Subject: Servo motor and drive for our feed axes

Hello,

We build woodworking and light milling machines, and need an AC servo motor with its matching drive for the feed axes. We expect to use 10,000 sets a year.

The motor should give 15 N m at 2,500 rpm (3.8 kW class) without a break, and 30 N m for up to 2 s in every 30 s. Supply is three-phase 220 V. Some axes run by belt, which pulls the shaft sideways with 900 N, 33 mm in front of the mounting face. Bearings should last 8,000 h at that pull and full speed. Slow feeds must be smooth: no more than 0.3 N m of cogging from peak to peak, and position read to 0.05 degrees. The axes are horizontal, so nothing has to be held with the power off.

The motor bolts to a cast-iron frame made for the 130 mm size: pilot 110 h7 by 5 mm, four 9 mm holes on a 145 mm circle, shaft 22 h6 by 57 mm with a 6 x 6 x 40 key and an M6 thread in its end. Behind the flange we have 260 mm of length, and 125 mm above the shaft's axis with the sockets capped. Our motor leads carry size 28 circular plugs, 4-pin for power and 15-pin for position.

The drive hangs in a cabinet on two M5 screws, which must be reachable from the front. It may take 185 mm of height, 115 mm of width and 180 mm of depth. Our looms end in 7.62 mm pluggable terminals, 15- and 44-way high-density D-subs and an RJ45 plug. Fitters must be able to read and change settings without a computer.

The motor sees dust and coolant spray (IP65); the drive needs IP20. Air reaches 40 °C at both. One person lifts the boxed set, so please stay under 15 kg.

Regards,
Purchasing and machine design

## Design

## What the axis asks for

- Shaft power is 15 N m × 262 rad/s = 3.9 kW.
- The belt acts 48.4 mm in front of the front bearing's middle, and the bearings stand 148.6 mm apart. The front one carries 900 × 197 / 148.6 = 1.19 kN, the rear one 0.29 kN.
- Rectified 220 V gives a 310 V bus, so at most 310 / √2 = 219 V between the motor's lines.

## Choices that set the layout

| Choice | Taken | Rejected, and why |
|---|---|---|
| Motor | Permanent magnets, 96 mm stack; 16 kPa of shear at the 78 mm rotor | Induction at some 10 kPa needs a 157 mm stack. With 135 mm for the other parts it is 292 mm long; 260 is allowed |
| Frame | Extruded housing between two cast shields | A one-piece cast pot needs draft: 1 degree over 137 mm is 2.4 mm of extra wall at one end, all to be bored out |
| Drive's boards | On edge, parallel to a heat sink at the side | Flat against the cabinet wall, the 150 mm power board breaks the 115 mm width |
| Cooling | 60 mm fan below the fins | Still air: 17 fins × 2 × 17.5 × 164 mm = 0.098 m², some 0.6 W/K; 85 W would heat it by 140 K |

## Torque without cogging

Twelve slots and eight poles take one needle-wound coil per tooth. Each coil has 21 turns of two 0.95 mm wires, and four in series make a phase. That gives 68 V per 1,000 rpm and 1.11 N m/A: 13.5 A for 15 N m, and 170 V at 2,500 rpm. The other 49 V cover the winding's resistance and inductance.

Twelve slots and eight poles cog every 15 degrees. Three rows of magnets, each 5 degrees ahead of the next, spread this out. The rotor sheets have three keyways, so one die makes all rows. Skewing the stator instead would twist every slot liner and wedge.

At 2,500 rpm a 23 g magnet pulls outward with 58 N. Eight of them put 8 × 58 / 2π = 74 N into the band round their row; over 0.3 × 31.5 mm that is 8 MPa. The bands leave 0.88 mm to the stator.

## A steel stack in an aluminium housing

The stack is 0.09 mm larger than its bore. Aluminium outgrows steel by 0.0013 mm/K on this diameter, so the grip is gone once both are some 67 K warmer. Retaining compound for 180 °C, in a 48 mm long relief between two tight lands, then carries the torque: 30 N m / 61 mm = 492 N over 18,400 mm², or 0.03 MPa of the few it keeps when hot.

## Shaft and bearings

The front bearing is a 6205, rated 14 kN: (14 / 1.19)³ million turns is about 10,800 h. A 6005, at some 10 kN, gives about 4,000 h.

The rear 6204 is clamped in its shield and held on the shaft by a circlip, because the encoder sits beside it. The front bearing slides against a 100 N wave washer. Over 148.6 mm, a 60 K rise makes the aluminium grow 0.1 mm more than the shaft.

The weakest shaft section is at the key, where an 18.5 mm circle remains. Bending is 900 N × 20 mm, or 29 MPa; torsion at 30 N m is 24 MPa. Together that is 51 MPa. Tripled for the keyway's notch it is 153; C45 stands some 250 in rotating bending.

## Keeping coolant out

A 25 x 40 x 7 lip seal closes the shaft. O-rings of 1.5 mm, squeezed by 20%, close both housing joints. Nitrile gaskets lie under the connector block, encoder cover and sockets.

## The drive across its width

From the heat sink's face come 12 mm spacers, a 1.6 mm board and 40 mm capacitors; 2.9 mm remains to the case wall. The control board stands 38 mm from the power board, in front of the capacitors, and carries the signal sockets. The sink's back plate stands out 13 mm beside the case, so both M5 screws are driven from the front.

A 50 A module drives the motor. The fan's guard lies on the fin tips and makes ducts of them. I estimate 2.1 W/K, so 85 W puts the sink 40 K over the air. Digits and keys sit behind a hinged cover.

## Pieces, materials and processes

Ten thousand sets a year pay for dies and moulds.

| Pieces | Material | Process and what it asks |
|---|---|---|
| Housing, heat sink | 6063-T6 | Extruded, sawn, machined; one section throughout |
| Shields, encoder cover, connector block | A380 | Die-cast; draft and even walls. The shields' seats are turned |
| Stator and rotor sheets | M400-50A, 0.5 mm | Stamped, welded into stacks |
| End insulators, slot wedges | PPS-GF40 | Moulded, drafted |
| Slot liners | Polyester film between aramid papers, class F | Die-cut, creased |
| Shaft | C45 | Turned, milled, hardened at the seal, ground |
| Magnet bands; balance rings | Stainless 304; 303 | Rolled and welded; turned |
| Bearing retainer; fan guard | DC01; DX51D | Stamped |
| Case and front panel; display cover; port cover | PC-ABS; PC; TPE | Moulded |
| Shaft sleeve | LDPE | Moulded |
| Gaskets | NBR | Die-cut; the block's is moulded with a collar for the leads |
| Insulating sheet; label | PC; PET | Die-cut |
| Three boards | FR4 | Etched, populated |

Bearings, seals, magnets, 2,500-line encoder, sockets, power module, capacitors, fan and screws are bought.

## Leads

Four 2.5 mm² leads rise through a rubber collar into the connector block; the three phases carry 13.5 / 2.5 = 5.4 A/mm², or 6.0 with hot magnets. The encoder's lead makes a loop behind it, so that the cover can come off. Flat cables join the boards.

## Assembly and service

1. Wind and varnish the stator, and shrink it into the warm housing against its shoulder.
2. Build the rotor with both bearings and the rear shield; fit the front shield to the housing.
3. Lead the rotor in from the rear. The magnets pull sideways with some 1 kN, so a press holds the rear shield and a mandrel guides the shaft's tip.
4. Fit the seal, set the encoder with direct current in the winding, then fit cover, block and sockets.
5. Build the drive up from its heat sink; close the case and snap on the panel.

The fan comes out with its guard after two screws.

## Check against the brief

| Target | Verdict |
|---|---|
| 15 N m at 2,500 rpm, 3.8 kW | To be tested. I estimate 132 °C in the winding on a machine frame in 40 °C air; the class F wire and slot liners allow 155. Liners of plain PET film, commonly rated at some 130, would be 2 K too hot. On a 400 x 400 x 20 aluminium plate wire and liners are at their limit, so the cooling of the buyer's frame must be known before release |
| 30 N m, 2 s in 30 | Missed when hot (see the next step). The drive allows 27.5 A for 3 s in 30: 30.5 N m cold. Hot magnets need up to 14.9 A for 15 N m, which leaves 27.7 N m. Peak torque at full speed is to be tested |
| 900 N, 8,000 h | Fatigue life met: about 10,800 h at the front bearing from the belt alone, some 10,000 h with the rotor's weight, and 8,700 h if a 5 kg pulley adds its own. The grease's life at the bearing's temperature has to be worked out |
| Cogging 0.3 N m | To be tested; estimate 0.24 |
| 0.05 degrees | Met in resolution: 10,000 counts a turn, 0.036. The encoder's accuracy is to be tested |
| Flange, shaft, motor's plugs, drive's terminals and sockets | Met: pilot 110 h7 x 5; four 9 mm holes on 145; shaft 57 long, 22 h6 up to the pilot's face, 6 x 6 x 40 key, M6; size 28 with 4 and 15 pins; 7.62 mm terminals; 15- and 44-way D-subs; RJ45 |
| Motor 260 long, 125 above axis | Met: 230.7 and 112.7 |
| Drive 185 x 115 x 180 | Met with the display cover shut and the plugs off: 164 x 100.4 x 163.2, over screw heads and cover lip. The open cover swings out to some 186 mm of depth, but the keys behind it are only reached with the cabinet's door open. Whether the 180 mm must also hold the open cover and the plugs is still to be asked of the buyer |
| M5 screws from the front | Met: 8.5 mm heads, centred 6.5 mm beside the case, clear it by 2 mm; the driver's blade must be over 158 mm long |
| Settings without a computer | Met: five digits, four keys |
| IP65, IP20 | To be tested |
| 220 V; 40 °C at the drive | Voltage met: 310 V bus, 400 V capacitors, 600 V module. Heat to be tested: I estimate 80 °C at the sink, and the gates block at 100 |
| 15 kg | Not shown: an estimated 11.7 + 1.8 = 13.5 kg leaves 1.5 kg for the box, which has yet to be designed and weighed |

Trade-offs I accept: the slot liners' laminate costs more than plain film. The power terminals are 20 A parts, which is why the peak is timed. There is no DC choke, so mains current is rich in harmonics; whether the buyer's supply bears them or needs a line choke stays open. The drive depends on its fan. Should that stop, 85 W would take the sink to 40 + 140 = 180 °C, a fire risk I don't accept: the module's thermistor blocks the gates at 100 °C, 20 K above the sink at full load. A run with the fan stopped has to confirm this.

## Next step

Raise the drive's peak to 33 A for 2 s in 30: 33 × 15 / 14.9 = 33.2 N m hot, less what the iron's saturation takes, which is to be tested. The terminals would then warm as at √((33² × 2 + 14.9² × 28) / 30) = 16.7 A. How warm the module and the mains terminals get, and whether the hot magnets keep their strength, has to be worked out, above all at standstill, where one phase may carry 33 × √2 = 47 A for the whole 2 s. The model below still lacks this step, and can't be released without it.

design.py (build123d, millimetres) builds the pieces and their assembly, and ends with product, the parts list, where each made piece names the folder of its shop programs. Its other words: bodies: what moves as one, the first standing still; joins: how the copies of a body hold; joints: a tree, each at 0 in the pose drawn; after: joints that move first; holds_by: the pair that keeps a setting, or hand, or load; loose: taken away before the rest moves; stops: copies that meet at the end of a range; cables: drawn only; order: each copy with the way it comes from, and how far; show: about six seconds of the product at work; stands: false if it is held, hung or bolted down; mounted: what a wall, door or bench holds; limbs: a latch, tab or flap that bends as part of its piece; yearly: how many are made in a year; spec: the ratings, loads, sizes and flows of such a product; drives: what moves each axis; tools: tool points with their payload; tolerances: datums, sizes and fits that matter, by piece. Part 1 of 3:

FILE: design.py
"""AC servo set: a 130 mm permanent-magnet motor, 15 N m at 2500 rpm, and its 220 V drive."""
import math
from functools import cache

from build123d import *


# ---------------------------------------------------------------- motor
# Motor pieces have z along the shaft, toward the rear, and y up. Names in _AT are stations behind the mounting face.
FLANGE, FLANGE_T, FLANGE_R = 130, 14, 9
AXIS_HEIGHT = FLANGE / 2
BODY_LENGTH = 231
PILOT_D, PILOT_H = 110, 5  # 130 frame: pilot 110 h7, four holes 9 on PCD 145
MOUNT_PCD, MOUNT_D, MOUNT_CHAMFER = 145, 9, 1.2
TIE_PLACE, TIE_D, TIE_CLEAR, TIE_BORE, REAR_TIE_BORE, TIE_SINK, TIE_THREAD = (35, 59), 5, 5.5, 10, 9.5, 5.5, 14
STOCK = 0.5  # on the machined faces of castings and profiles
OUTER_DRAFT, INNER_DRAFT = 1.5, 3
EDGE_BREAK, CAST_ROUND = 0.4, 0.5  # on the shields' outer edges

RIM_BORE, DISH_AT, DISH_WALL = 101, 0.5, 4
HUB_D, HUB_AT, RIB_W, RIB_AT = 63, -4, 3.2, -3
SEAL_SHAFT, SEAL_D, SEAL_W, SEAL_AT, SEAL_CHAMFER = 25, 40, 7, -3.4, 1
WEB_BORE, WAVE_AT, WAVE_H = 34, 5.5, 2.4
FRONT_BEARING, REAR_BEARING, BALL_D = (25, 52, 15), (20, 47, 14), 7.9  # 6205 and 6204, on k5 journals in H7 seats
JOURNAL_FIT, K5 = 0.01, (0.002, 0.011)  # the journals are drawn this much over the rings' bores, within their band
FRONT_JOURNAL, REAR_JOURNAL = FRONT_BEARING[0] + JOURNAL_FIT, REAR_BEARING[0] + JOURNAL_FIT
FRONT_BEARING_AT, FRONT_HUB_D, FRONT_HUB_END = WAVE_AT + WAVE_H, 61, 23.5
SPIGOT_L, SPIGOT_WALL, SPIGOT_PLAY = 6, 3.2, 0.08
RIM_WALL, CORE_R = 2.7, 1.1  # round the pockets that core the shields out
CORD, RING_GROOVE_W, RING_GROOVE_DEPTH, RING_GROOVE_FROM = 1.5, 2.15, 1.2, 1.8  # O-rings

HOUSING_L, HOUSING_HALF, RECESS, RECESS_FLAT = 137, 64.5, 42, 49.3
GROOVE_W, GROOVE_FIRST, GROOVE_PITCH, GROOVES = 3.1, 4.6, 4.7, 8
GROOVE_ROOT_R, GROOVE_LEAST, GROOVE_MOST = 64, 1, 9
FLUTE_W, FLUTE_DEPTH, FLUTE_FIRST, FLUTE_PITCH, FLUTES = 2.3, 0.8, 52.5, 4.1, 3
PROFILE_R, PAD_DEPTH = 0.4, 0.5
STATOR_D, REAR_BORE, BORE_LEAD = 122, 120, 0.8
LEAD_SLOT, LEAD_SLOT_AT, COLLAR_WALL, COLLAR_H = (20, 10), 139, 1.1, 5.2  # the gasket's collar lines the slot
LABEL, LABEL_AT = (24, 48, 0.1), 72  # blank, on the flat strip in front of the block
REAR_AT = FLANGE_T + HOUSING_L

SHIELD_T, SHIELD_FLOOR, REAR_HUB_D, REAR_SEAT_FLOOR, REAR_HUB_START, SHOULDER_BORE = 10, 4, 55, 6, 2.5, 40
BEARING_CLAMP = 0.15  # the rear bearing's outer ring stands this proud of its hub, so that the retainer clamps it
REAR_BEARING_AT, REAR_HUB_END = REAR_AT + REAR_SEAT_FLOOR, REAR_SEAT_FLOOR + REAR_BEARING[2] - BEARING_CLAMP
RETAINER_D, RETAINER_BORE, RETAINER_T, RETAINER_PCD = 76, 41, 3, 62
RETAINER_AT = REAR_BEARING_AT + REAR_BEARING[2]
BOSS_D, COVER_BOSS_END, M4_THREAD, M4_RUNOUT = 9, -4, 8.5, 1.5
EARTH_PLACE, EARTH_BOSS_END, EARTH_THREAD, SPOT_FACE_D = (-24, 40), -2, 7.5, 12  # the boss's end is spot-faced and left bare
COVER_D, COVER_WALL, COVER_FLANGE, COVER_FLANGE_T, COVER_PCD, COVER_LUG_D = 86, 3, 4, 5, 100, 12
COVER_PAD_W, COVER_PAD_TOP, COVER_PAD_FROM, COVER_PAD_L, COVER_PAD_WALL = 44, 52, COVER_FLANGE_T + 0.5, 49, 5
GASKET_T, BASE_GASKET_T, COVER_GASKET_T, SQUEEZE = 1, 2, 2, 0.85  # gaskets are pressed to 85% of their thickness
COVER_AT = REAR_AT + SHIELD_T + COVER_GASKET_T * SQUEEZE
COVER_L = round(BODY_LENGTH - COVER_AT)

BLOCK, BLOCK_R, BLOCK_WALL, BLOCK_AT = (41, 40, 23), 3, 3, 129
FOOT, FOOT_X = (3, 6), 16  # two bare feet earth the block and limit the squeeze of its gasket
SOCKET_FLANGE, SOCKET_FLANGE_T, SOCKET_PITCH, SOCKET_HOLE = 38, 4, 30, 26  # size 28 flange socket
SOCKET_BARREL, SOCKET_H, SOCKET_TAIL, CUP_L, ENCODER_SOCKET_AT = 32, 21.5, 7, 4, 188
CAP_D, CAP_BORE, CAP_H, CAP_TOP, STRAP_W, STRAP_T, STRAP_EYE_T = 35.5, SOCKET_BARREL - 0.8, 14.5, 1.6, 5, 1.2, 0.8
SEMS_WASHERS = 1.3

# 12 slots, 8 poles. Four coils of 21 turns in each phase give 68 V per 1000 rpm, 1.11 N m per A and 0.5 ohm between lines.
CORE_AT, CORE_L, LAMINATION_T = 32, 96, 0.5
LAMINATIONS = round(CORE_L / LAMINATION_T)
SLOTS, STATOR_BORE, TOOTH_W, TOOTH_NECK, SLOT_BOTTOM, SLOT_MOUTH, TIP_T = 12, 80, 10.5, 42.6, 54, 3, 1.2
SLOT_R, SHRINK_FIT, WELD_NOTCH = 0.5, 0.09, 2.4
# A bonded shrink fit: two lands centre the stack, and retaining compound for 180 C, in a shallow relief between them, holds it when the housing is hot.
BOND_L, BOND_DEPTH, BOND_RAMP = 48, 0.1, 2
# The liners run on through the end insulators and wrap behind the tooth tips, so that 3 mm of creepage or more lie between wire and iron.
LINER_T, LIP_SHORT, INSULATOR_T, INSULATOR_D, GUARD_H, GUARD_T, GUARD_GAP = 0.25, 0.3, 3, 116, 10.5, 1.5, 0.4
LINER_L = CORE_L + 2 * INSULATOR_T
COIL_FROM, COIL_TO, NEEDLE_LANE = 43, 54.2, SLOT_MOUTH  # the winding needle runs between the two coils of a slot
WEDGE_W, WEDGE_T, WEDGE_PLAY, WEDGE_BACK = 8.6, 1.2, 0.1, COIL_FROM + 0.2
LEAD_D, TWIST_R, LINK_D, LINK_RADII, ENCODER_LEAD_D, LOOP_R, LOOP_AT = 2.6, 10.5, 2, (45, 48, 51), 4, 24, 220
POLES, ROTOR_CORE_D, MAGNET_T, MAGNET_ARC, MAGNET_ROWS, BAND_T = 8, 70, 3.7, 40, 3, 0.3
ROW_L, ROW_SHEETS, MAGNET_PLAY, BAND_PLAY = CORE_L / MAGNET_ROWS, LAMINATIONS // MAGNET_ROWS, 0.2, 0.24
# Step skew: each row of magnets leads the next by a third of the 15 degrees from cog to cog, which leaves 0.24 N m of cogging from peak to peak.
# All rotor sheets have three keyways, three poles less that step apart, and each row is keyed by another of them.
SKEW = 360 / math.lcm(SLOTS, POLES) / MAGNET_ROWS
ROW_TURNS = [(row - 1) * (3 * 360 / POLES - SKEW) for row in range(MAGNET_ROWS)]
CORE_KEY, CORE_KEY_DEPTH, CORE_KEYWAY_DEPTH, KEY_FIT = (90, 10, 8), 5, 3.3, 0.03  # DIN 6885 A 10 x 8 x 90, keyseat 10 P9
NIB_W, NIB_H, VENT_D, VENT_PCD = 2.6, 0.9, 6, 52
BALANCE_D, BALANCE_T, PRESS_FIT, GLUE_GAP = 77, 5, 0.04, 0.06

SHAFT_D, SHAFT_L, SHAFT_THREAD = 22, 57, 14  # shaft end 22 h6 x 57, tapped M6
KEY, KEY_DEPTH, KEY_FROM_TIP, KEY_ANGLE = (40, 6, 6), 3.5, 4, 23  # DIN 6885 A 6 x 6 x 40, keyway 6 P9
CORE_SEAT_D, COLLAR_D, COLLAR_L, FRONT_SHOULDER_D, REAR_SHOULDER_D = 36, 42, 5, 31, 26
CIRCLIP_GROOVE, CIRCLIP_SLOT, CIRCLIP_T = 19, 1.3, 1.2  # DIN 471, 20 x 1.2
ENCODER_SEAT_D, ENCODER_AT, SHAFT_END_AT, ENCODER_THREAD = 9, 175, 195, 10
ENCODER_D, ENCODER_L, ENCODER_STANDOFF, ENCODER_HUB_D, ENCODER_HUB_L, SPRING_PLATE_T = 48, 28, 6, 16, 25, 0.4
# The slots in the encoder's spring plate turn it by 15 degrees each way; with its three ways of fitting, that reaches every electrical angle.
ENCODER_TRIM, ENCODER_SLOT_W, ENCODER_FOOT_ARC = 15, 3.3, 44
SLEEVE_L, SLEEVE_WALL, SLEEVE_RIDGE, SLEEVE_DRAFT, SLEEVE_GRIP = 51, 1.2, 14.3, 0.5, 0.4
# The shaft's steps from the tip: diameter, and the station where each ends.
SHAFT_STEPS = [(SHAFT_D, -PILOT_H), (FRONT_JOURNAL, FRONT_BEARING_AT + FRONT_BEARING[2]), (FRONT_SHOULDER_D, CORE_AT - BALANCE_T - 1),
               (CORE_SEAT_D, CORE_AT + CORE_L + BALANCE_T), (COLLAR_D, CORE_AT + CORE_L + BALANCE_T + COLLAR_L),
               (REAR_SHOULDER_D, REAR_BEARING_AT), (REAR_JOURNAL, ENCODER_AT), (ENCODER_SEAT_D, SHAFT_END_AT)]
SHAFT_CHAMFER, SHAFT_FILLET = 0.6, 0.6

# ---------------------------------------------------------------- drive
# Drive pieces are measured from its front, left, lower corner: x across, y back, z up.
DRIVE_PLACE = (-153.5, -14, 0)
DRIVE_H, DRIVE_W, DRIVE_DEPTH = 164, 82.5, 162
PANEL_W, PANEL_DEPTH, PANEL_CHAMFER, WALL, DRAFT = 59, 15.5, 1.3, 2, 0.6
SINK_FACE, SINK_BASE, SINK_FRONT_T, SINK_BACK_T = 58.5, 6.5, 3.2, 4
FIN_FIRST, FIN_PITCH, FINS, FIN_ROOT_T, FIN_TIP_T, FIN_RIDGES, FIN_RIDGE = 26.3, 7.8, 17, 2.2, 1.7, 4, 0.2
CASE_SCREW_FROM_EDGE, CASE_SCREW_NOTCH = 10.6, 7.5
CASE_SCREWS = [(FIN_FIRST + 2 * FIN_PITCH, CASE_SCREW_FROM_EDGE), (FIN_FIRST + 8 * FIN_PITCH, DRIVE_H - CASE_SCREW_FROM_EDGE)]
HANGER_W, HANGER_D, HANGER_FROM_EDGE = 13, 5.5, 6.5  # the back plate stands out beside the case, for two M5 screws that are driven from the front
HANGER_X = -HANGER_W / 2
CASE_BOSS_D, CASE_BOSS_TIP, PILOT_HOLE = 8.2, 10, 2.3
INSIDE_R, CASE_REAR_R, SHUT_OFF = WALL / 2, 4.5, 4  # the last is the lean of faces on which a mould's halves shut
VENT_W, VENT_L, VENT_PITCH = 2.4, 19, 5.5
TONGUE_X, TONGUE_W, TONGUE_T, TONGUE_L, TONGUE_PLAY, BARB_AT, BARB_H, BARB_PLAY = (16, 36), 8, 1.6, 16.5, 0.1, 28, 0.9, 0.25

FLAP_W, FLAP_BOTTOM, FLAP_T, FLAP_BEVEL, SEAM = 51.4, 132.7, 2, (3, 0.9), 0.25
NICK_X, NICK = 30.7, (6.4, 2.8, 1.2)
HINGE_Y, HINGE_Z, HINGE_PIN, KNUCKLE_R, TROUGH_Y, TROUGH_Z = 4.7, DRIVE_H - 3.4, (2, 50), 2.4, 8.5, DRIVE_H - 7.5
LUG_X, LUG_W, EAR_W, EAR_HOLE, FLAP_OPEN = (3, 43.9), 5, 3, HINGE_PIN[0] - 0.02, 94
HINGE_RING, HINGE_GAP = (1.8, 1), 0.75  # two O-rings on the pin, squeezed between ears and lugs, hold the cover at any angle
# A finger on the cover's back snaps behind a ledge of the panel, and lets go at some 4 N on the lip.
CATCH_X, CATCH_Z, CATCH_W, CATCH_T, CATCH_L, LEDGE_Y = 45.6, 138.4, 4, 1.1, 8.2, 8.2
CATCH_BARB, CATCH_RAMP, CATCH_PLAY, CATCH_BEND = 0.5, 30, 0.1, 4
KEYPAD_Y, KEYPAD_RIM, DIGITS, DIGIT_PITCH, DIGIT_Z = 4, 2.5, 5, 7.7, 149
KEYS, KEY_PITCH, KEY_Z, KEY_HOLE = 4, 9.8, 138.2, 4.4
DISPLAY_X = FLAP_W / 2
PORT_RECESS, PORT_RECESS_DEPTH = (4.7, 23.1, 29.6, 126.5), 5  # takes hoods up to 16.5 thick
DSUB_FLANGE_Y, DSUB_AXIS, DSUB_W, DSUB_NOSE, DSUB_BODY = 5.8, 6.25, 12.5, 6, 15.6
# D-sub sockets, shells B and E: height of the middle, posts apart, flange, nose, contacts in each row.
CN1, CN2 = (59, 47.04, 53, 38.4, (15, 15, 14)), (108.5, 24.99, 30.8, 16.3, (5, 5, 5))
CN3_Z, CN3_Y, CN3_OPENING, JACK, JACK_MOUTH = 15.5, 2.6, (7, 26, 7.1, 23.9), (15.3, 17.8, 13.4), (11.8, 7)  # RJ45
NAIL_UNDERCUT, STEM_L, STEM_PLAY, STEM_RIB_W, STEM_RIB_GRIP = (2, 1.2), 7, 0.2, 1, 0.15  # of the port cover
POST_THREAD, POST_PITCH, POST_END = 2.85, 0.635, 5.6  # the D-subs' screw posts, 4-40 UNC
DSUB_LOCK_Y, JACK_PEG_Y, JACK_PEGS = 11.3, 7.65, 11.43  # the sockets' pegs in the board
HEADER_PITCH, HEADER_ENDS, HEADER_H, HEADER_DEPTH, HEADER_Y, HEADER_PIN_Y, HEADER_NUT = 7.62, 9.1, 8.6, 12, -0.3, 10, 6.4
MOTOR_HEADER, MAINS_HEADER = (4, 98.4), (6, 36.3)  # ways, height of the middle
HEADER_HOLE = 1.6

# The power and control boards lie along the heat sink
BOARD_T, SHORT_SPACER, LONG_SPACER, BOARD_HOLE = 1.6, 12, 38, 3.2
POWER_X = SINK_FACE - SHORT_SPACER - BOARD_T
CONTROL_X = POWER_X - LONG_SPACER - BOARD_T
FIN_GAP = [FIN_FIRST + (k - 0.5) * FIN_PITCH for k in range(FINS)]  # tapped holes come out between two fins
CONTROL_POSTS = [(FIN_GAP[1], 66), (FIN_GAP[1], 9), (FIN_GAP[7], 32), (FIN_GAP[1], 153), (FIN_GAP[7], 153)]
REAR_POSTS, EARTH_POST = [(FIN_GAP[16], 44), (FIN_GAP[16], DRIVE_H - 44)], (FIN_GAP[2], 66)  # the last is only there to earth the heat sink
POWER_POSTS = [*CONTROL_POSTS, *REAR_POSTS, EARTH_POST]
MODULE, MODULE_PLACE, MODULE_SCREW_PITCH, MODULE_EAR_T = (48, 56.7, 12), ((FIN_GAP[3] + FIN_GAP[10]) / 2, 84), 53, 1
MODULE_SCREWS = [(MODULE_PLACE[0] + s * MODULE_SCREW_PITCH / 2, MODULE_PLACE[1]) for s in (-1, 1)]
MODULE_PEGS, MODULE_PEG_D, MODULE_WINDOW, MODULE_WINDOW_D, ACCESS_D = (42.5, 51), 2.3, 11.2, 6, 9.5
CAPACITOR, CAPACITOR_PINS, CAPACITOR_PLACES = (35, 40), 10, [(137, DRIVE_H / 2 + z) for z in (-58.5, -18, 18, 58.5)]
POWER_OUTLINE = [(4, 5), (36, 5), (36, 16), (53, 16), (53, 21.5), (117, 21.5), (117, 5), (154, 5), (154, 159),
                 (94.5, 159), (94.5, 148), (83, 148), (83, 159), (17.5, 159), (17.5, 125), (4, 125)]
CONTROL_OUTLINE = [(7.2, 5), (36, 5), (36, 16), (48, 16), (48, 5), (82, 5), (82, 159), (24, 159), (24, 125.5), (7.2, 125.5)]
DISPLAY_OUTLINE = [(3, 127), (54, 127), (54, 158), (3, 158)]
DISPLAY_Y, DISPLAY_SCREWS, DISPLAY_HOLE = 10.9, [(7, 130.8), (38, 130.8)], 2.4
LINK_PLACE, CONTROL_LINK_PLACE = (53.5, 152.5), (61, 131)  # headers of the 20-way flat cable
DISPLAY_LINK_PLACE, PANEL_LINK_PLACE = (31.5, 149.8), (33, 137)  # headers of the 10-way flat cable
LINK_H, FLAT_CABLE_T, SHEET_T, SHEET_FROM_EDGE = 9, 1, 0.5, 16.5

# The module sheds 85 W at full power. A 60 mm fan in the drive's bottom blows 10 m3/h up between the fins, whose tips its guard covers, and 15 m3/h
FAN, FAN_T, FAN_PITCH, FAN_BORE, FAN_HUB, FAN_HOLE, FAN_BLADES, FAN_LEAD_D = 60, 15, 50, 57, 29, 3.3, 7, 2.4
FAN_X, FAN_Y, FAN_PLAY, FAN_NOTCH_H, FAN_NOTCH_R = 50, FIN_GAP[8], 1.2, 26, 4
FAN_NOTCH_W = FAN + 2 * FAN_PLAY
FAN_CORNERS = [(a * FAN_PITCH / 2, b * FAN_PITCH / 2) for a in (-1, 1) for b in (-1, 1)]
FAN_PLUG, FAN_PLUG_H = (66, 26), 9.8  # on the control board, just above the fan's opening
GUARD_PLATE_T, GUARD_BEND_R, GUARD_Z, GUARD_TOP, GUARD_HOLES = 1.2, 1.2, 3.5, 110, (4.5, 3.4)
GUARD_SCREWS = [(FIN_GAP[k], 48) for k in (5, 11)]
GRILLE_W, GRILLE_BAR, GRILLE_SPINE, GRILLE_ROWS = 5, 2, 3, 7

UP, DOWN = (Align.CENTER, Align.CENTER, Align.MIN), (Align.CENTER, Align.CENTER, Align.MAX)


# ---------------------------------------------------------------- sketches and patterns
def slope(angle):
    return math.tan(math.radians(angle))


def turned(point, angle):
    c, s = math.cos(math.radians(angle)), math.sin(math.radians(angle))
    return (point[0] * c - point[1] * s, point[0] * s + point[1] * c, *point[2:])


def circle_of(pcd, count, start=0):
    return [turned((pcd / 2, 0), start + 360 * k / count) for k in range(count)]


def corner_arcs(points):
    """Each corner (x, y) or (x, y, radius) of a closed outline as the points (start,) or (start, middle, end)."""
    corners = []
    for before, here, after in zip([points[-1], *points], points, [*points[1:], points[0]]):
        p = Vector(*here[:2])
        if len(here) < 3 or not here[2]:
            corners.append((p,))
            continue
        a, b = (Vector(*before[:2]) - p).normalized(), (Vector(*after[:2]) - p).normalized()
        half = math.radians(a.get_angle(b)) / 2
        reach = here[2] / math.tan(half)
        corners.append((p + a * reach, p + (a + b).normalized() * (here[2] / math.sin(half) - here[2]), p + b * reach))
    return corners


def outline(points, plane=Plane.XY):
    """A sketch of one closed outline, whose corners may carry a radius."""
    if sum(a[0] * b[1] - a[1] * b[0] for a, b in zip(points, [*points[1:], points[0]])) < 0:
        points = points[::-1]
    corners = corner_arcs(points)
    edges = [Edge.make_three_point_arc(*c) for c in corners if len(c) == 3]
    edges += [Edge.make_line(a[-1], b[0]) for a, b in zip(corners, [*corners[1:], corners[0]]) if (a[-1] - b[0]).length > 1e-6]
    return plane * Face(Wire(edges))


def section(points):
    """Half a section, as (radius, z), to be revolved about z."""
    return outline(points, Plane.XZ)


def panel_of(x0, x1, y0, y1, plane=Plane.XY, r=0):
    return outline([(x0, y0, r), (x1, y0, r), (x1, y1, r), (x0, y1, r)], plane)


def front(y):
    """A plane parallel to the drive's front, y behind it, facing forward."""
    return Plane.XZ.offset(-y)


TIES = [turned(TIE_PLACE, 90 * k) for k in range(4)]
MOUNTS = circle_of(MOUNT_PCD, 4, 45)
COVER_SCREWS = circle_of(COVER_PCD, 4, 45)
RETAINER_SCREWS, ENCODER_SCREWS = circle_of(RETAINER_PCD, 3, 90), circle_of(RETAINER_PCD, 3, 30)
SOCKET_SCREWS = [(x * SOCKET_PITCH / 2, y * SOCKET_PITCH / 2) for x, y in ((1, -1), (1, 1), (-1, 1), (-1, -1))]


# ---------------------------------------------------------------- motor frame
def spigot_cut(bore, z, way, length):
    """What the lathe takes off round a spigot that starts at the face z: seat, O-ring groove and lead-in."""
    r = (bore - SPIGOT_PLAY) / 2
    root, a, b = bore / 2 - RING_GROOVE_DEPTH, RING_GROOVE_FROM, RING_GROOVE_FROM + RING_GROOVE_W
    points = [(FLANGE, 0), (r, 0), (r, a), (root, a), (root, b), (r, b), (r, length - 0.6), (r - 0.6, length), (r - 0.6, length + 1), (FLANGE, length + 1)]
    return section([(x, z + way * h) for x, h in points])


def rim_edges(part, z):
    """The outer edges of a shield's face at z."""
    faces = part.faces().filter_by(Plane.XY).filter_by_position(Axis.Z, z - 0.01, z + 0.01)
    return max(faces, key=lambda face: face.bounding_box().size.X).outer_wire().edges()


@cache
def front_shield_cores():
    """Pockets in the flange's back: one round the boss of each mounting hole, and one on either side of each screw."""
    rim, ring, boss, hole = FLANGE / 2 - RIM_WALL, STATOR_D / 2 + 1, MOUNT_D / 2 + 3.2, MOUNTS[0][0]
    start, tie = turned((ring, 0), 16), TIE_PLACE[0] - TIE_BORE / 2 - 2
    corner = [(*start, CORE_R), (rim, start[1], CORE_R), (rim, rim, FLANGE_R - RIM_WALL), (hole - boss - 1, rim, CORE_R), (hole - boss - 1, hole + boss, CORE_R),
              (hole + boss, hole + boss, boss), (hole + boss, hole - boss, boss - 0.5), (hole - boss + 0.4, hole - boss, CORE_R), turned((ring + 2, 0, 40), 30)]
    side = [(start[1], start[0], CORE_R), (tie, math.sqrt(ring**2 - tie**2) + 0.4, CORE_R), (tie, rim, CORE_R), (start[1], rim, CORE_R)]
    between = [(TIE_PLACE[0] - 0.5, hole + 0.3, CORE_R), (hole - boss, hole - boss + 0.6, CORE_R), (hole - boss, hole + 6, CORE_R)]
    with BuildPart() as pockets:
        for k in range(4):
            for points in (corner, side, between):
                extrude(outline([turned(p, 90 * k) for p in points], Plane.XY.offset(FLANGE_T + STOCK)), amount=DISH_WALL - FLANGE_T, taper=INNER_DRAFT)
            # the corner pockets lie open beside the housing; their mouths are cast with a chamfer, which the facing leaves
            mouth = outline([turned(p, 90 * k) for p in corner], Plane.XY.offset(FLANGE_T + STOCK)).outer_wire().offset_2d(EDGE_BREAK + STOCK)
            extrude(Face(mouth), amount=2 * EDGE_BREAK + STOCK, dir=(0, 0, -1), taper=45)
        Cylinder(ring - 0.1, FLANGE, mode=Mode.SUBTRACT)
    return pockets.part


@cache
def front_shield_casting():
    back, floor, spigot_end = FLANGE_T + STOCK, DISH_AT + DISH_WALL, FLANGE_T + SPIGOT_L
    room, seat, seal = STATOR_D / 2 - SPIGOT_WALL, FRONT_BEARING[1] / 2 - 0.3, SEAL_D / 2 - 0.3
    with BuildPart() as casting:
        with BuildSketch(Plane.XY.offset(back)):
            RectangleRounded(FLANGE, FLANGE, FLANGE_R)
        extrude(amount=-(FLANGE_T + 2 * STOCK), taper=OUTER_DRAFT)
        with Locations((0, 0, -PILOT_H)):
            Cylinder(PILOT_D / 2 - 1, FLANGE, align=UP, mode=Mode.SUBTRACT)
        with Locations((0, 0, floor)):
            Cylinder(room + 2, FLANGE, align=UP, mode=Mode.SUBTRACT)
        # pilot rim, dish, hub with its cored seats and the groove that thins it, and spigot
        revolve(section([
            (PILOT_D / 2 + STOCK + 0.2, -STOCK), (PILOT_D / 2 + STOCK, -PILOT_H), (RIM_BORE / 2, -PILOT_H, 0.6), (RIM_BORE / 2 - 0.6, DISH_AT, 1.2),
            (HUB_D / 2 + 0.6, DISH_AT, 1.2), (HUB_D / 2, HUB_AT, 0.6), (seal, HUB_AT), (seal - 0.5, SEAL_AT + SEAL_W - STOCK), (WEB_BORE / 2 - 0.5, SEAL_AT + SEAL_W - STOCK),
            (WEB_BORE / 2 - 0.3, WAVE_AT + STOCK), (seat - 2.8, WAVE_AT + STOCK), (seat - 2.6, WAVE_AT - 3, 0.7), (seat - 0.9, WAVE_AT - 3, 0.7), (seat, FRONT_HUB_END), (FRONT_HUB_D / 2 - 0.5, FRONT_HUB_END, 0.8),
            (FRONT_HUB_D / 2 + 0.4, floor, 1.5), (room - 0.5, floor, 1.5), (room + 0.8, spigot_end), (STATOR_D / 2 + STOCK - 0.3, spigot_end),
            (STATOR_D / 2 + STOCK + 0.2, back), (STATOR_D / 2 + 1, FLANGE_T - 2), (STATOR_D / 2 + 1, 1), (PILOT_D / 2 + STOCK + 0.2, 1)]), Axis.Z)
        for k in range(4):  # ribs of the dish
            across = Plane(origin=turned((HUB_D / 2 - 2, 0, 0), 45 + 90 * k), x_dir=turned((0, 1, 0), 45 + 90 * k), z_dir=turned((1, 0, 0), 45 + 90 * k))
            half = [(RIB_W / 2 + 2.4, DISH_AT + 1), (RIB_W / 2 + 2.4, DISH_AT), (RIB_W / 2 + 0.5, DISH_AT, 1), (RIB_W / 2, RIB_AT, 0.7)]
            extrude(outline(half + [(-p[0], *p[1:]) for p in half[::-1]], across), amount=(RIM_BORE - HUB_D) / 2 + 4)
        for k in range(4):  # ribs from the hub to the wall
            across = Plane(origin=turned((FRONT_HUB_D / 2 - 2, 0, 0), 90 * k), x_dir=turned((0, 1, 0), 90 * k), z_dir=turned((1, 0, 0), 90 * k))
            extrude(outline([(-1.9, floor - 1), (1.9, floor - 1), (1.3, FLANGE_T - 1, 1), (-1.3, FLANGE_T - 1, 1)], across), amount=room - FRONT_HUB_D / 2 + 3)
        add(front_shield_cores(), mode=Mode.SUBTRACT)
        with Locations(*[(x, y, -STOCK) for x, y in MOUNTS]):  # cored, then drilled
            Cone(MOUNT_D / 2 - 1.05, MOUNT_D / 2 - 0.3, back + STOCK, align=UP, mode=Mode.SUBTRACT)
        with Locations(*[(x, y, -STOCK) for x, y in TIES]):
            Cone(TIE_BORE / 2 - 0.3, TIE_BORE / 2 - 0.75, TIE_SINK, align=UP, mode=Mode.SUBTRACT)
            Cone(TIE_CLEAR / 2 - 1.1, TIE_CLEAR / 2 - 0.3, back + STOCK, align=UP, mode=Mode.SUBTRACT)
    return casting.part


FRONT_BORES = [(SEAL_D / 2 + SEAL_CHAMFER, HUB_AT), (SEAL_D / 2, HUB_AT + SEAL_CHAMFER), (SEAL_D / 2, SEAL_AT + SEAL_W), (WEB_BORE / 2, SEAL_AT + SEAL_W),
               (WEB_BORE / 2, WAVE_AT), (FRONT_BEARING[1] / 2, WAVE_AT), (FRONT_BEARING[1] / 2, FRONT_HUB_END - 0.5), (FRONT_BEARING[1] / 2 + 0.5, FRONT_HUB_END)]


def make_front_shield():
    with BuildPart() as shield:
        add(front_shield_casting())
        revolve(section([(FLANGE, 0), (PILOT_D / 2, 0), (PILOT_D / 2, 0.5 - PILOT_H), (PILOT_D / 2 - 0.5, -PILOT_H), (PILOT_D / 2 - 0.5, -PILOT_H - 1), (FLANGE, -PILOT_H - 1)]),
                Axis.Z, mode=Mode.SUBTRACT)  # mounting face and pilot
        revolve(spigot_cut(STATOR_D, FLANGE_T, 1, SPIGOT_L), Axis.Z, mode=Mode.SUBTRACT)
        revolve(section([(0, HUB_AT), *FRONT_BORES, (0, FRONT_HUB_END)]), Axis.Z, mode=Mode.SUBTRACT)  # seal and bearing seats
        with Locations(Plane.XY.rotated((180, 0, 0))):
            with Locations(*MOUNTS):
                CounterSinkHole(MOUNT_D / 2, MOUNT_D / 2 + MOUNT_CHAMFER, FLANGE_T, 90)
            with Locations(*[(x, -y) for x, y in TIES]):
                CounterBoreHole(TIE_CLEAR / 2, TIE_BORE / 2, TIE_SINK, FLANGE_T)
        chamfer(rim_edges(shield.part, 0) + rim_edges(shield.part, FLANGE_T), EDGE_BREAK)
    return shield.part


def housing_outline():
    """The extruded section: four finned sides and four recessed corners. The grooves are shallow beside each screw and under the block."""
    points = []
    for side in range(4):  # side 0 is the top; each is drawn from right to left
        row = [(RECESS, RECESS_FLAT, PROFILE_R)]
        flutes = []
        for k in range(FLUTES):
            a, b = (FLUTE_FIRST + k * FLUTE_PITCH + s * FLUTE_W / 2 for s in (-1, 1))
            flutes += [(RECESS, a, 0.3), (RECESS - FLUTE_DEPTH, a, 0.3), (RECESS - FLUTE_DEPTH, b, 0.3), (RECESS, b, 0.3)]
        row += [*flutes, (RECESS, HOUSING_HALF, PROFILE_R)]
        for u in sorted((s * (GROOVE_FIRST + k * GROOVE_PITCH) for s in (-1, 1) for k in range(GROOVES)), reverse=True):
            depth = min(max(round(HOUSING_HALF - math.sqrt(GROOVE_ROOT_R**2 - u**2), 1), GROOVE_LEAST), GROOVE_MOST)
            if u > TIE_PLACE[0] - TIE_D:
                depth = GROOVE_LEAST
            if side == 0 and abs(u) < BLOCK[0] / 2:
                depth = PAD_DEPTH if abs(u) > 2.5 * GROOVE_PITCH else 0
            if depth:
                r = min(PROFILE_R, 0.4 * depth)
                row += [(u + GROOVE_W / 2, HOUSING_HALF, r), (u + GROOVE_W / 2, HOUSING_HALF - depth, r), (u - GROOVE_W / 2, HOUSING_HALF - depth, r), (u - GROOVE_W / 2, HOUSING_HALF, r)]
        row += [(-RECESS, HOUSING_HALF, PROFILE_R), *[(-x, y, r) for x, y, r in flutes[::-1]], (-RECESS, RECESS_FLAT, PROFILE_R)]
        points += [turned(p, 90 * side) for p in row]
    return points


STATOR_SEAT_L = CORE_AT + CORE_L - FLANGE_T
BOND_FROM = STATOR_SEAT_L - (CORE_L + BOND_L) / 2
STATOR_SEAT = [(STATOR_D / 2, 1.5 * BORE_LEAD), (STATOR_D / 2, BOND_FROM - BOND_RAMP), (STATOR_D / 2 + BOND_DEPTH, BOND_FROM),
               (STATOR_D / 2 + BOND_DEPTH, BOND_FROM + BOND_L), (STATOR_D / 2, BOND_FROM + BOND_L + BOND_RAMP), (STATOR_D / 2, STATOR_SEAT_L)]
HOUSING_BORE = [(STATOR_D / 2 + BORE_LEAD / 2, 0), *STATOR_SEAT, (REAR_BORE / 2, STATOR_SEAT_L),
                (REAR_BORE / 2, HOUSING_L - 1.5 * BORE_LEAD), (REAR_BORE / 2 + BORE_LEAD / 2, HOUSING_L)]
PAD_Y = HOUSING_HALF - PAD_DEPTH
PAD_W, PAD_L, PAD_R = 2 * (GROOVE_FIRST + 4 * GROOVE_PITCH), BLOCK[1] + 1, 4


def make_housing():
    pad = Plane(origin=(0, PAD_Y, BLOCK_AT - FLANGE_T), x_dir=(1, 0, 0), z_dir=(0, 1, 0))
    with BuildPart() as housing:
        extrude(outline(housing_outline()), amount=HOUSING_L)
        revolve(section([(0, 0), *HOUSING_BORE, (0, HOUSING_L)]), Axis.Z, mode=Mode.SUBTRACT)
        with Locations(*TIES), Locations((0, 0, TIE_THREAD / 2), (0, 0, HOUSING_L - TIE_THREAD / 2)):
            Cylinder(TIE_D / 2, TIE_THREAD, mode=Mode.SUBTRACT)  # M5
        with Locations(*TIES), Locations((0, 0, TIE_THREAD + 1), (0, 0, HOUSING_L - TIE_THREAD - 1)):
            Cylinder(2.1, 4, mode=Mode.SUBTRACT)
        with BuildSketch(pad):  # seat of the block's gasket
            RectangleRounded(PAD_W, PAD_L, PAD_R)
        extrude(amount=1, mode=Mode.SUBTRACT)
        with BuildSketch(pad):
            with Locations((0, BLOCK_AT - LEAD_SLOT_AT)):
                SlotOverall(*LEAD_SLOT)
            with Locations(*SOCKET_SCREWS):
                Circle(1.5)  # M3
        extrude(amount=-10, mode=Mode.SUBTRACT)
    return housing.part


def make_rating_label():
    with BuildPart() as label:
        with BuildSketch():
            RectangleRounded(*LABEL[:2], 1.5)
        extrude(amount=LABEL[2])
    return label.part


def rear_shield_outline(wall, plane=Plane.XY):
    half, recess, flat = FLANGE / 2 - wall, RECESS + 0.5 - wall, RECESS_FLAT + 0.5 - 0.4 * wall
    corner = [(half, recess, 2), (flat, recess, 1.5), (recess, flat, 1.5), (recess, half, 2)]
    return outline([turned(p, 90 * k) for k in range(4) for p in corner], plane)


@cache
def rear_shield_cores():
    """A moat in the rear face, from each screw to the next."""
    web, angle = REAR_TIE_BORE + 4, math.degrees(math.atan2(*TIE_PLACE[::-1]))
    with BuildPart() as pockets:
        with BuildSketch(Plane.XY.offset(SHIELD_T)) as moat:
            add(rear_shield_outline(RIM_WALL))
            Circle(REAR_BORE / 2 - 0.8, mode=Mode.SUBTRACT)
            for k in range(2):
                Rectangle(2 * FLANGE, web, rotation=angle + 90 * k, mode=Mode.SUBTRACT)
            fillet([v for v in moat.vertices() if any(abs(abs(c) - web / 2) < 1e-3 for c in turned((v.X, v.Y), -angle))], CORE_R)
        extrude(amount=SHIELD_FLOOR - SHIELD_T - 1, taper=INNER_DRAFT)
    return pockets.part


@cache
def rear_shield_casting():
    floor, room, seat, lip = SHIELD_T - SHIELD_FLOOR, REAR_BORE / 2 - SPIGOT_WALL, REAR_BEARING[1] / 2 - 0.3, COVER_D / 2 - COVER_WALL - 0.3
    shoulder = REAR_SEAT_FLOOR + STOCK
    with BuildPart() as casting:
        extrude(rear_shield_outline(0, Plane.XY.offset(-STOCK)), amount=SHIELD_T + STOCK, taper=OUTER_DRAFT + 0.2)
        fillet(rim_edges(casting.part, SHIELD_T), CAST_ROUND)
        Cylinder(room + 2, FLANGE, mode=Mode.SUBTRACT)
        # spigot, floor, hub with its cored seat, and the lip that centres the cover
        revolve(section([
            (REAR_BORE / 2 + STOCK + 0.1, -STOCK), (REAR_BORE / 2 + STOCK - 0.2, -SPIGOT_L), (room, -SPIGOT_L), (room - 0.7, floor, 1.5), (REAR_HUB_D / 2 - 2, floor, 1.2),
            (REAR_HUB_D / 2 - 2.4, REAR_HUB_START, 0.8), (SHOULDER_BORE / 2 - 0.3, REAR_HUB_START), (SHOULDER_BORE / 2 - 0.7, shoulder), (seat - 0.7, shoulder), (seat, REAR_HUB_END + STOCK),
            (REAR_HUB_D / 2, REAR_HUB_END + STOCK), (REAR_HUB_D / 2 + 0.6, SHIELD_T, 1), (lip - 2.4, SHIELD_T, 0.8), (lip - 2.1, SHIELD_T + 3, 0.6), (lip - 0.2, SHIELD_T + 3, 0.6),
            (lip, SHIELD_T), (REAR_BORE / 2 + 1, SHIELD_T), (REAR_BORE / 2 + 1, 1)]), Axis.Z)
        with Locations(*[(x, y, SHIELD_T - 1) for x, y in RETAINER_SCREWS]):
            Cone(BOSS_D / 2, BOSS_D / 2 - 0.6, REAR_HUB_END + STOCK - SHIELD_T + 1, align=UP)
        with Locations(*[(x, y, COVER_BOSS_END) for x, y in COVER_SCREWS]):
            Cone(BOSS_D / 2 - 0.6, BOSS_D / 2, floor + 1 - COVER_BOSS_END, align=UP)
        with Locations((*EARTH_PLACE, EARTH_BOSS_END - STOCK)):
            Cone(BOSS_D / 2, BOSS_D / 2 + 0.6, floor + 1 + STOCK - EARTH_BOSS_END, align=UP)
        with Locations(*[(x, y, SHIELD_T) for x, y in TIES]):  # cored, then drilled
            Cone(TIE_BORE / 2 - 0.95, TIE_BORE / 2 - 0.55, TIE_SINK - STOCK, align=DOWN, mode=Mode.SUBTRACT)
            Cone(TIE_CLEAR / 2 - 1, TIE_CLEAR / 2 - 0.2, SHIELD_T + STOCK, align=DOWN, mode=Mode.SUBTRACT)
        add(rear_shield_cores(), mode=Mode.SUBTRACT)
        fillet(casting.edges(Select.LAST).filter_by(Plane.XY).group_by(Axis.Z)[-1], CAST_ROUND)
    return casting.part


REAR_BORES = [(REAR_BEARING[1] / 2 + 0.5, REAR_HUB_END), (REAR_BEARING[1] / 2, REAR_HUB_END - 0.5), (REAR_BEARING[1] / 2, REAR_SEAT_FLOOR),
              (SHOULDER_BORE / 2, REAR_SEAT_FLOOR), (SHOULDER_BORE / 2, REAR_HUB_START)]
# Blind M4 threads of the rear shield: mouth, direction, length of thread.
REAR_THREADS = ([((x, y, REAR_HUB_END), -1, M4_THREAD) for x, y in RETAINER_SCREWS] + [((x, y, SHIELD_T), -1, M4_THREAD) for x, y in COVER_SCREWS]
                + [((*EARTH_PLACE, EARTH_BOSS_END), 1, EARTH_THREAD)])


def make_rear_shield():
    with BuildPart() as shield:
        add(rear_shield_casting())
        revolve(spigot_cut(REAR_BORE, 0, -1, SPIGOT_L), Axis.Z, mode=Mode.SUBTRACT)
        chamfer(rim_edges(shield.part, 0), EDGE_BREAK)
        revolve(section([(0, REAR_HUB_END + 1), (FLANGE, REAR_HUB_END + 1), (FLANGE, REAR_HUB_END), *REAR_BORES, (0, REAR_HUB_START)]), Axis.Z, mode=Mode.SUBTRACT)
        with Locations(*[(x, y, SHIELD_T) for x, y in TIES]):
            CounterBoreHole(TIE_CLEAR / 2, REAR_TIE_BORE / 2, TIE_SINK, SHIELD_T)
        with Locations((*EARTH_PLACE, EARTH_BOSS_END)):
            Cylinder(SPOT_FACE_D / 2, 2 * STOCK, align=DOWN, mode=Mode.SUBTRACT)
        for mouth, way, length in REAR_THREADS:
            with Locations(Plane(origin=mouth, z_dir=(0, 0, way))):
                Cylinder(2, length, align=UP, mode=Mode.SUBTRACT)
                Cylinder(1.65, length + M4_RUNOUT, align=UP, mode=Mode.SUBTRACT)
    return shield.part


def make_bearing_retainer():
    with BuildPart() as retainer:
        with BuildSketch():
            Circle(RETAINER_D / 2)
            Circle(RETAINER_BORE / 2, mode=Mode.SUBTRACT)
            with Locations(*RETAINER_SCREWS):
                Circle(2.25, mode=Mode.SUBTRACT)
            with Locations(*ENCODER_SCREWS):
                Circle(1.5, mode=Mode.SUBTRACT)  # M3
        extrude(amount=RETAINER_T)
    return retainer.part


def cover_joint():
    """The outline of the encoder cover's flange and gasket."""
    with BuildSketch() as joint:
        Circle(COVER_D / 2 + COVER_FLANGE)
        with Locations((0, (COVER_PAD_TOP + COVER_FLANGE) / 2)):
            RectangleRounded(COVER_PAD_W + 2 * COVER_FLANGE, COVER_PAD_TOP + COVER_FLANGE, 5)
        with Locations(*COVER_SCREWS):
            Circle(COVER_LUG_D / 2)
        fillet([v for v in joint.vertices() if abs(math.hypot(v.X, v.Y) - COVER_D / 2 - COVER_FLANGE) < 0.01 and abs(v.Y) > 1], 1.5)
    return joint.sketch


@cache
def encoder_cover_room():
    with BuildPart() as room:
        Cone(COVER_D / 2 - COVER_WALL, COVER_D / 2 - COVER_WALL - (COVER_L - COVER_WALL) * slope(1.3), COVER_L - COVER_WALL, align=UP)
        fillet(room.edges().group_by(Axis.Z)[-1], 3)
        extrude(panel_of(COVER_WALL - COVER_PAD_W / 2, COVER_PAD_W / 2 - COVER_WALL, 0, COVER_PAD_TOP - COVER_PAD_WALL + 0.6, r=2.5), amount=COVER_PAD_L - COVER_WALL, taper=1.5)
    return room.part


ENCODER_PAD = Plane(origin=(0, COVER_PAD_TOP, ENCODER_SOCKET_AT - COVER_AT), x_dir=(1, 0, 0), z_dir=(0, 1, 0))


@cache
def encoder_cover_casting():
    with BuildPart() as casting:
        Cone(COVER_D / 2, COVER_D / 2 - COVER_L * slope(1.2), COVER_L, align=UP)
        fillet(casting.edges().group_by(Axis.Z)[-1], 6)
        extrude(panel_of(-COVER_PAD_W / 2, COVER_PAD_W / 2, 0, COVER_PAD_TOP + 1.2, r=2), amount=COVER_PAD_L, taper=1)
        extrude(cover_joint(), amount=COVER_FLANGE_T, taper=2.5)
        add(encoder_cover_room(), mode=Mode.SUBTRACT)
        with Locations(*COVER_SCREWS):
            Cone(2.6, 2.2, COVER_FLANGE_T, align=UP, mode=Mode.SUBTRACT)
    return casting.part


def make_encoder_cover():
    with BuildPart() as cover:
        add(encoder_cover_casting())
        extrude(panel_of(-COVER_D, COVER_D, COVER_PAD_TOP, COVER_D, Plane.XY.offset(COVER_PAD_FROM)), amount=COVER_L, mode=Mode.SUBTRACT)  # the socket's pad
        with Locations(ENCODER_PAD):
            Cylinder(SOCKET_HOLE / 2, COVER_PAD_WALL + 4, align=DOWN, mode=Mode.SUBTRACT)
            with Locations(*SOCKET_SCREWS):
                Cylinder(1.5, COVER_PAD_WALL + 3, align=DOWN, mode=Mode.SUBTRACT)  # M3
    return cover.part


@cache
def block_room():
    w, l, h = BLOCK
    with BuildPart() as room:
        extrude(panel_of(BLOCK_WALL - w / 2, w / 2 - BLOCK_WALL, BLOCK_WALL - l / 2, l / 2 - BLOCK_WALL), amount=h - BLOCK_WALL, taper=2.2)
        with Locations(*SOCKET_SCREWS):
            Cone(4.5, 5.3, h - BLOCK_WALL, align=UP, mode=Mode.SUBTRACT)  # corner bosses
        for s in (-1, 1):  # ribs that carry the feet
            extrude(panel_of(s * (FOOT_X - FOOT[0] / 2), s * w / 2, -FOOT[1] / 2, FOOT[1] / 2), amount=h - BLOCK_WALL, taper=-2.2, mode=Mode.SUBTRACT)
        fillet(room.edges().group_by(Axis.Z)[-1] + room.edges().filter_by(lambda edge: edge.bounding_box().size.Z > 1), 0.8)
    return room.part


def make_connector_block():
    w, l, h = BLOCK
    with BuildPart() as block:
        extrude(panel_of(-w / 2, w / 2, -l / 2, l / 2, r=BLOCK_R), amount=h, taper=1.1)
        fillet(block.edges().group_by(Axis.Z)[-1], 0.6)
        add(block_room(), mode=Mode.SUBTRACT)
        with BuildSketch(), Locations((-FOOT_X - 0.1, 0), (FOOT_X + 0.1, 0)):
            RectangleRounded(FOOT[0] - 0.1, FOOT[1] - 0.2, 0.8)
        extrude(amount=-BASE_GASKET_T * SQUEEZE, taper=5)
        with Locations((0, 0, h)):
            Cone(SOCKET_HOLE / 2 - 0.35, SOCKET_HOLE / 2, BLOCK_WALL, align=DOWN, mode=Mode.SUBTRACT)
        with Locations(*SOCKET_SCREWS):
            Cone(2.5, 1.7, h, align=UP, mode=Mode.SUBTRACT)
    return block.part


def make_block_gasket():
    w, l, _ = BLOCK
    with BuildPart() as gasket:
        with BuildSketch():
            RectangleRounded(w, l, BLOCK_R)
            with Locations((-FOOT_X, 0), (FOOT_X, 0)):
                RectangleRounded(FOOT[0] + 0.8, FOOT[1] + 0.8, 1, mode=Mode.SUBTRACT)
            with Locations(*SOCKET_SCREWS):
                Circle(1.6, mode=Mode.SUBTRACT)
        extrude(amount=BASE_GASKET_T)
        with BuildSketch(), Locations((0, LEAD_SLOT_AT - BLOCK_AT)):  # collar
            SlotOverall(*LEAD_SLOT)
        extrude(amount=-COLLAR_H, taper=1)
        with BuildSketch(Plane.XY.offset(-COLLAR_H)), Locations((0, LEAD_SLOT_AT - BLOCK_AT)):
            SlotOverall(*(size - 2 * COLLAR_WALL for size in LEAD_SLOT))
        extrude(amount=COLLAR_H + BASE_GASKET_T, taper=-1, mode=Mode.SUBTRACT)
    return gasket.part


def make_socket_gasket():
    with BuildPart() as gasket:
        with BuildSketch():
            RectangleRounded(SOCKET_FLANGE + 1, SOCKET_FLANGE + 1, 3)
            Circle(SOCKET_HOLE / 2, mode=Mode.SUBTRACT)
            with Locations(*SOCKET_SCREWS):
                Circle(1.6, mode=Mode.SUBTRACT)
        extrude(amount=GASKET_T)
    return gasket.part


def make_cover_gasket():
    with BuildPart() as gasket:
        with BuildSketch():
            add(cover_joint())
            Circle(COVER_D / 2 - COVER_WALL, mode=Mode.SUBTRACT)
            with Locations((0, (COVER_PAD_TOP - COVER_PAD_WALL + 1) / 2)):
                RectangleRounded(COVER_PAD_W - 2 * COVER_WALL, COVER_PAD_TOP - COVER_PAD_WALL + 1, 2.5, mode=Mode.SUBTRACT)
            with Locations(*COVER_SCREWS):
                Circle(2.25, mode=Mode.SUBTRACT)
        extrude(amount=COVER_GASKET_T)
    return gasket.part

# ---------------------------------------------------------------- stator and rotor
def slot_outline():
    """The slot on +x: mouth, back of the tooth's tip, flank and floor."""
    half = 180 / SLOTS
    neck = turned((TOOTH_NECK, -TOOTH_W / 2, SLOT_R), half)
    corner = (SLOT_BOTTOM, neck[1] + (SLOT_BOTTOM - neck[0]) * slope(half), SLOT_R)
    side = [(STATOR_BORE / 2 - 2, SLOT_MOUTH / 2), (STATOR_BORE / 2 + TIP_T, SLOT_MOUTH / 2, 0.3), neck, corner]
    return [*side, *[(p[0], -p[1], *p[2:]) for p in side[::-1]]]


def behind_tip(y, gap=0):
    """The point at y that lies gap behind the back of the tooth's tip."""
    (x0, y0, _), (x1, y1, _) = slot_outline()[1:3]
    lean = (x1 - x0) / (y1 - y0)
    return x0 + (y - y0) * lean + gap * math.hypot(1, lean), y


WELD_NOTCHES = circle_of(STATOR_D, 4, 360 / SLOTS)


def make_stator_lamination():
    with BuildPart() as lamination:
        with BuildSketch():
            Circle((STATOR_D + SHRINK_FIT) / 2)
            Circle(STATOR_BORE / 2, mode=Mode.SUBTRACT)
            with PolarLocations(0, SLOTS, 180 / SLOTS):
                add(outline(slot_outline()), mode=Mode.SUBTRACT)
            with Locations(*WELD_NOTCHES):
                Circle(WELD_NOTCH / 2, mode=Mode.SUBTRACT)  # the stack's four weld seams lie in these
        extrude(amount=LAMINATION_T)
    return lamination.part


def make_slot_liner():
    with BuildPart() as liner:
        with BuildSketch():
            slot = add(outline(slot_outline()))
            offset(slot, -LINER_T, mode=Mode.SUBTRACT)
            Rectangle(2 * TOOTH_NECK, SLOT_MOUTH + 2 * LIP_SHORT, mode=Mode.SUBTRACT)
        extrude(amount=LINER_L)
    return liner.part


def wedge_outline():
    """A tee: its head laps both lips of the liner and shuts the slot's mouth, and its web parts the slot's two phases."""
    gap, end = LINER_T + WEDGE_PLAY, SLOT_BOTTOM - LINER_T - WEDGE_PLAY
    half = [behind_tip(SLOT_MOUTH / 2, gap), behind_tip(WEDGE_W / 2, gap), (WEDGE_BACK, WEDGE_W / 2), (WEDGE_BACK, WEDGE_T / 2, WEDGE_T / 2),
            (end, WEDGE_T / 2 - (end - WEDGE_BACK) * slope(DRAFT))]
    return half + [(p[0], -p[1], *p[2:]) for p in half[::-1]]


def make_slot_wedge():
    with BuildPart() as wedge:
        extrude(outline(wedge_outline()), amount=LINER_L)
        for z, way in ((0, 1), (LINER_L, -1)):  # the web's ends are drafted
            end = [(WEDGE_BACK, z), (SLOT_BOTTOM, z), (SLOT_BOTTOM, z + way * (SLOT_BOTTOM - WEDGE_BACK) * slope(OUTER_DRAFT))]
            extrude(section(end), amount=WEDGE_W, both=True, mode=Mode.SUBTRACT)
    return wedge.part


def make_end_insulator():
    with BuildPart() as insulator:
        with BuildSketch():
            Circle(INSULATOR_D / 2)
            Circle(STATOR_BORE / 2 + 0.4, mode=Mode.SUBTRACT)
            with PolarLocations(0, SLOTS, 180 / SLOTS):
                add(outline(slot_outline()), mode=Mode.SUBTRACT)
        extrude(amount=INSULATOR_T)
        for k in range(SLOTS):  # guards inside and outside each coil
            for x, w in ((TOOTH_NECK - GUARD_T - 0.1, TOOTH_W), (COIL_TO + GUARD_GAP, 2 * TOOTH_W)):
                guard = [turned(p, 360 * k / SLOTS) for p in ((x, -w / 2), (x + GUARD_T, -w / 2), (x + GUARD_T, w / 2), (x, w / 2))]
                extrude(outline(guard, Plane.XY.offset(INSULATOR_T)), amount=GUARD_H - INSULATOR_T, taper=1)
    return insulator.part


def coil_build(r):
    """How thick a coil is at the radius r: it fills its half of the slot up to the needle's lane."""
    return r * slope(180 / SLOTS) - NEEDLE_LANE / 2 / math.cos(math.pi / SLOTS) - TOOTH_W / 2 - LINER_T


def make_coil():
    """21 turns of two 0.95 mm wires round the tooth on +x; their copper takes half of the coil's section."""
    inner_w, inner_l = TOOTH_W + 2 * LINER_T, LINER_L
    with BuildPart() as coil:
        for x in (COIL_FROM, COIL_TO):
            build = coil_build(x)
            with BuildSketch(Plane.YZ.offset(x)):
                RectangleRounded(inner_w + 2 * build, inner_l + 2 * build, build + 1)
        loft()
        with BuildSketch(Plane.YZ):
            Rectangle(inner_w, inner_l)
        extrude(amount=STATOR_D / 2, mode=Mode.SUBTRACT)
        for angle in (-180 / SLOTS, 180 / SLOTS):  # the outer layers stop short of the slots' floors
            with Locations(Plane.YZ.rotated((0, 0, angle)).offset(SLOT_BOTTOM - LINER_T - 0.15)):
                Box(STATOR_D, 2 * CORE_L, COIL_TO, align=UP, mode=Mode.SUBTRACT)
    return coil.part


def make_rotor_core():
    """One sheet of the rotor's yoke. The sheets under each row of magnets are welded into a stack along four of the nibs."""
    with BuildPart() as core:
        with BuildSketch():
            Circle(ROTOR_CORE_D / 2)
            with PolarLocations(ROTOR_CORE_D / 2, POLES, 180 / POLES):
                RectangleRounded(2 * NIB_H, NIB_W, 0.4)  # nibs that space the magnets
            with PolarLocations(VENT_PCD / 2, POLES):
                Circle(VENT_D / 2, mode=Mode.SUBTRACT)
            Circle((CORE_SEAT_D + GLUE_GAP) / 2, mode=Mode.SUBTRACT)
            for angle in ROW_TURNS:
                RectangleRounded(CORE_SEAT_D / 2 + CORE_KEYWAY_DEPTH, CORE_KEY[1] + KEY_FIT, 0.3, rotation=angle, align=(Align.MIN, Align.CENTER), mode=Mode.SUBTRACT)
        extrude(amount=LAMINATION_T)
    return core.part


def make_magnet():
    with BuildPart() as magnet:
        revolve(panel_of(ROTOR_CORE_D / 2 + 0.02, ROTOR_CORE_D / 2 + MAGNET_T, MAGNET_PLAY / 2, ROW_L - MAGNET_PLAY / 2, Plane.XZ), Axis.Z, MAGNET_ARC)
    return magnet.part


BAND_BORE, BAND_L = ROTOR_CORE_D + 2 * MAGNET_T + BAND_PLAY, ROW_L - 0.5


def make_magnet_band():
    with BuildPart() as band:
        Cylinder(BAND_BORE / 2 + BAND_T, BAND_L, align=UP)
        Hole(BAND_BORE / 2)
    return band.part


def make_balance_ring():
    with BuildPart() as ring:
        Cylinder(BALANCE_D / 2, BALANCE_T, align=UP)
        Hole((CORE_SEAT_D - PRESS_FIT) / 2)
        chamfer(ring.edges().filter_by(GeomType.CIRCLE), 0.5)
    return ring.part


def shaft_profile():
    """(radius, station) from the tip to the rear end; each step has a chamfer and a fillet."""
    points = [(SHAFT_D / 2 - 1, -SHAFT_L), (SHAFT_D / 2, 1 - SHAFT_L)]
    for (d, z), (after, _) in zip(SHAFT_STEPS, SHAFT_STEPS[1:]):
        if after > d:
            points += [(d / 2, z, SHAFT_FILLET), (after / 2 - SHAFT_CHAMFER, z), (after / 2, z + SHAFT_CHAMFER)]
        else:
            points += [(d / 2, z - SHAFT_CHAMFER), (d / 2 - SHAFT_CHAMFER, z), (after / 2, z, SHAFT_FILLET)]
    return points + [(ENCODER_SEAT_D / 2, SHAFT_END_AT - SHAFT_CHAMFER), (ENCODER_SEAT_D / 2 - SHAFT_CHAMFER, SHAFT_END_AT)]


KEY_AT = KEY_FROM_TIP + KEY[0] / 2 - SHAFT_L
KEYSEATS = [(KEY, KEY_AT, SHAFT_D, KEY_DEPTH), (CORE_KEY, CORE_AT + CORE_L / 2, CORE_SEAT_D, CORE_KEY_DEPTH)]  # key, station, shaft, depth
SHAFT_HOLES = [(-SHAFT_L, 1, 6, 5, SHAFT_THREAD), (SHAFT_END_AT, -1, 4, 3.3, ENCODER_THREAD)]  # station, direction, thread, core drill, length


def make_shaft():
    with BuildPart() as shaft:
        revolve(section([(0, -SHAFT_L), *shaft_profile(), (0, SHAFT_END_AT)]), Axis.Z)
        revolve(panel_of(CIRCLIP_GROOVE / 2, REAR_BEARING[0], RETAINER_AT, RETAINER_AT + CIRCLIP_SLOT, Plane.XZ), Axis.Z, mode=Mode.SUBTRACT)
        for z, way, thread, core, length in SHAFT_HOLES:  # each with a 60 degree centre
            mouth = thread / 2 + 0.6
            hole = [(0, 0), (mouth, 0), (thread / 2, 0.6 / slope(30)), (thread / 2, length), (core / 2, length), (core / 2, length + 3), (0, length + 3 + core / 2 * slope(31))]
            revolve(section([(r, z + way * h) for r, h in hole]), Axis.Z, mode=Mode.SUBTRACT)
        for (length, width, height), z, d, depth in KEYSEATS:
            with BuildSketch(Plane.YZ.offset(d / 2 - depth)), Locations((0, z)):
                SlotCenterToCenter(length - width, width - KEY_FIT, rotation=90)
            extrude(amount=height, mode=Mode.SUBTRACT)
    return shaft.part


def sleeve_body(wall):
    """The shipping sleeve's bore, or with a wall its outside. It grips the shaft's tip."""
    length, mouth = SLEEVE_L + wall, SLEEVE_L * slope(SLEEVE_DRAFT)
    with BuildPart() as body:
        Cone((SHAFT_D - SLEEVE_GRIP) / 2 + mouth + wall, (SHAFT_D - SLEEVE_GRIP) / 2 + wall, length, align=UP)
        if wall:
            fillet(body.edges().group_by(Axis.Z)[-1], 1.4)
        half = KEY[1] / 2 + 0.1 + mouth + wall
        extrude(panel_of(0, SLEEVE_RIDGE + mouth + wall - 0.6, -half, half, r=0.6 + wall / 2), amount=length - 1.6, taper=SLEEVE_DRAFT)
    return body.part


def make_shaft_sleeve():
    with BuildPart() as sleeve:
        add(sleeve_body(SLEEVE_WALL))
        add(sleeve_body(0), mode=Mode.SUBTRACT)
    return sleeve.part
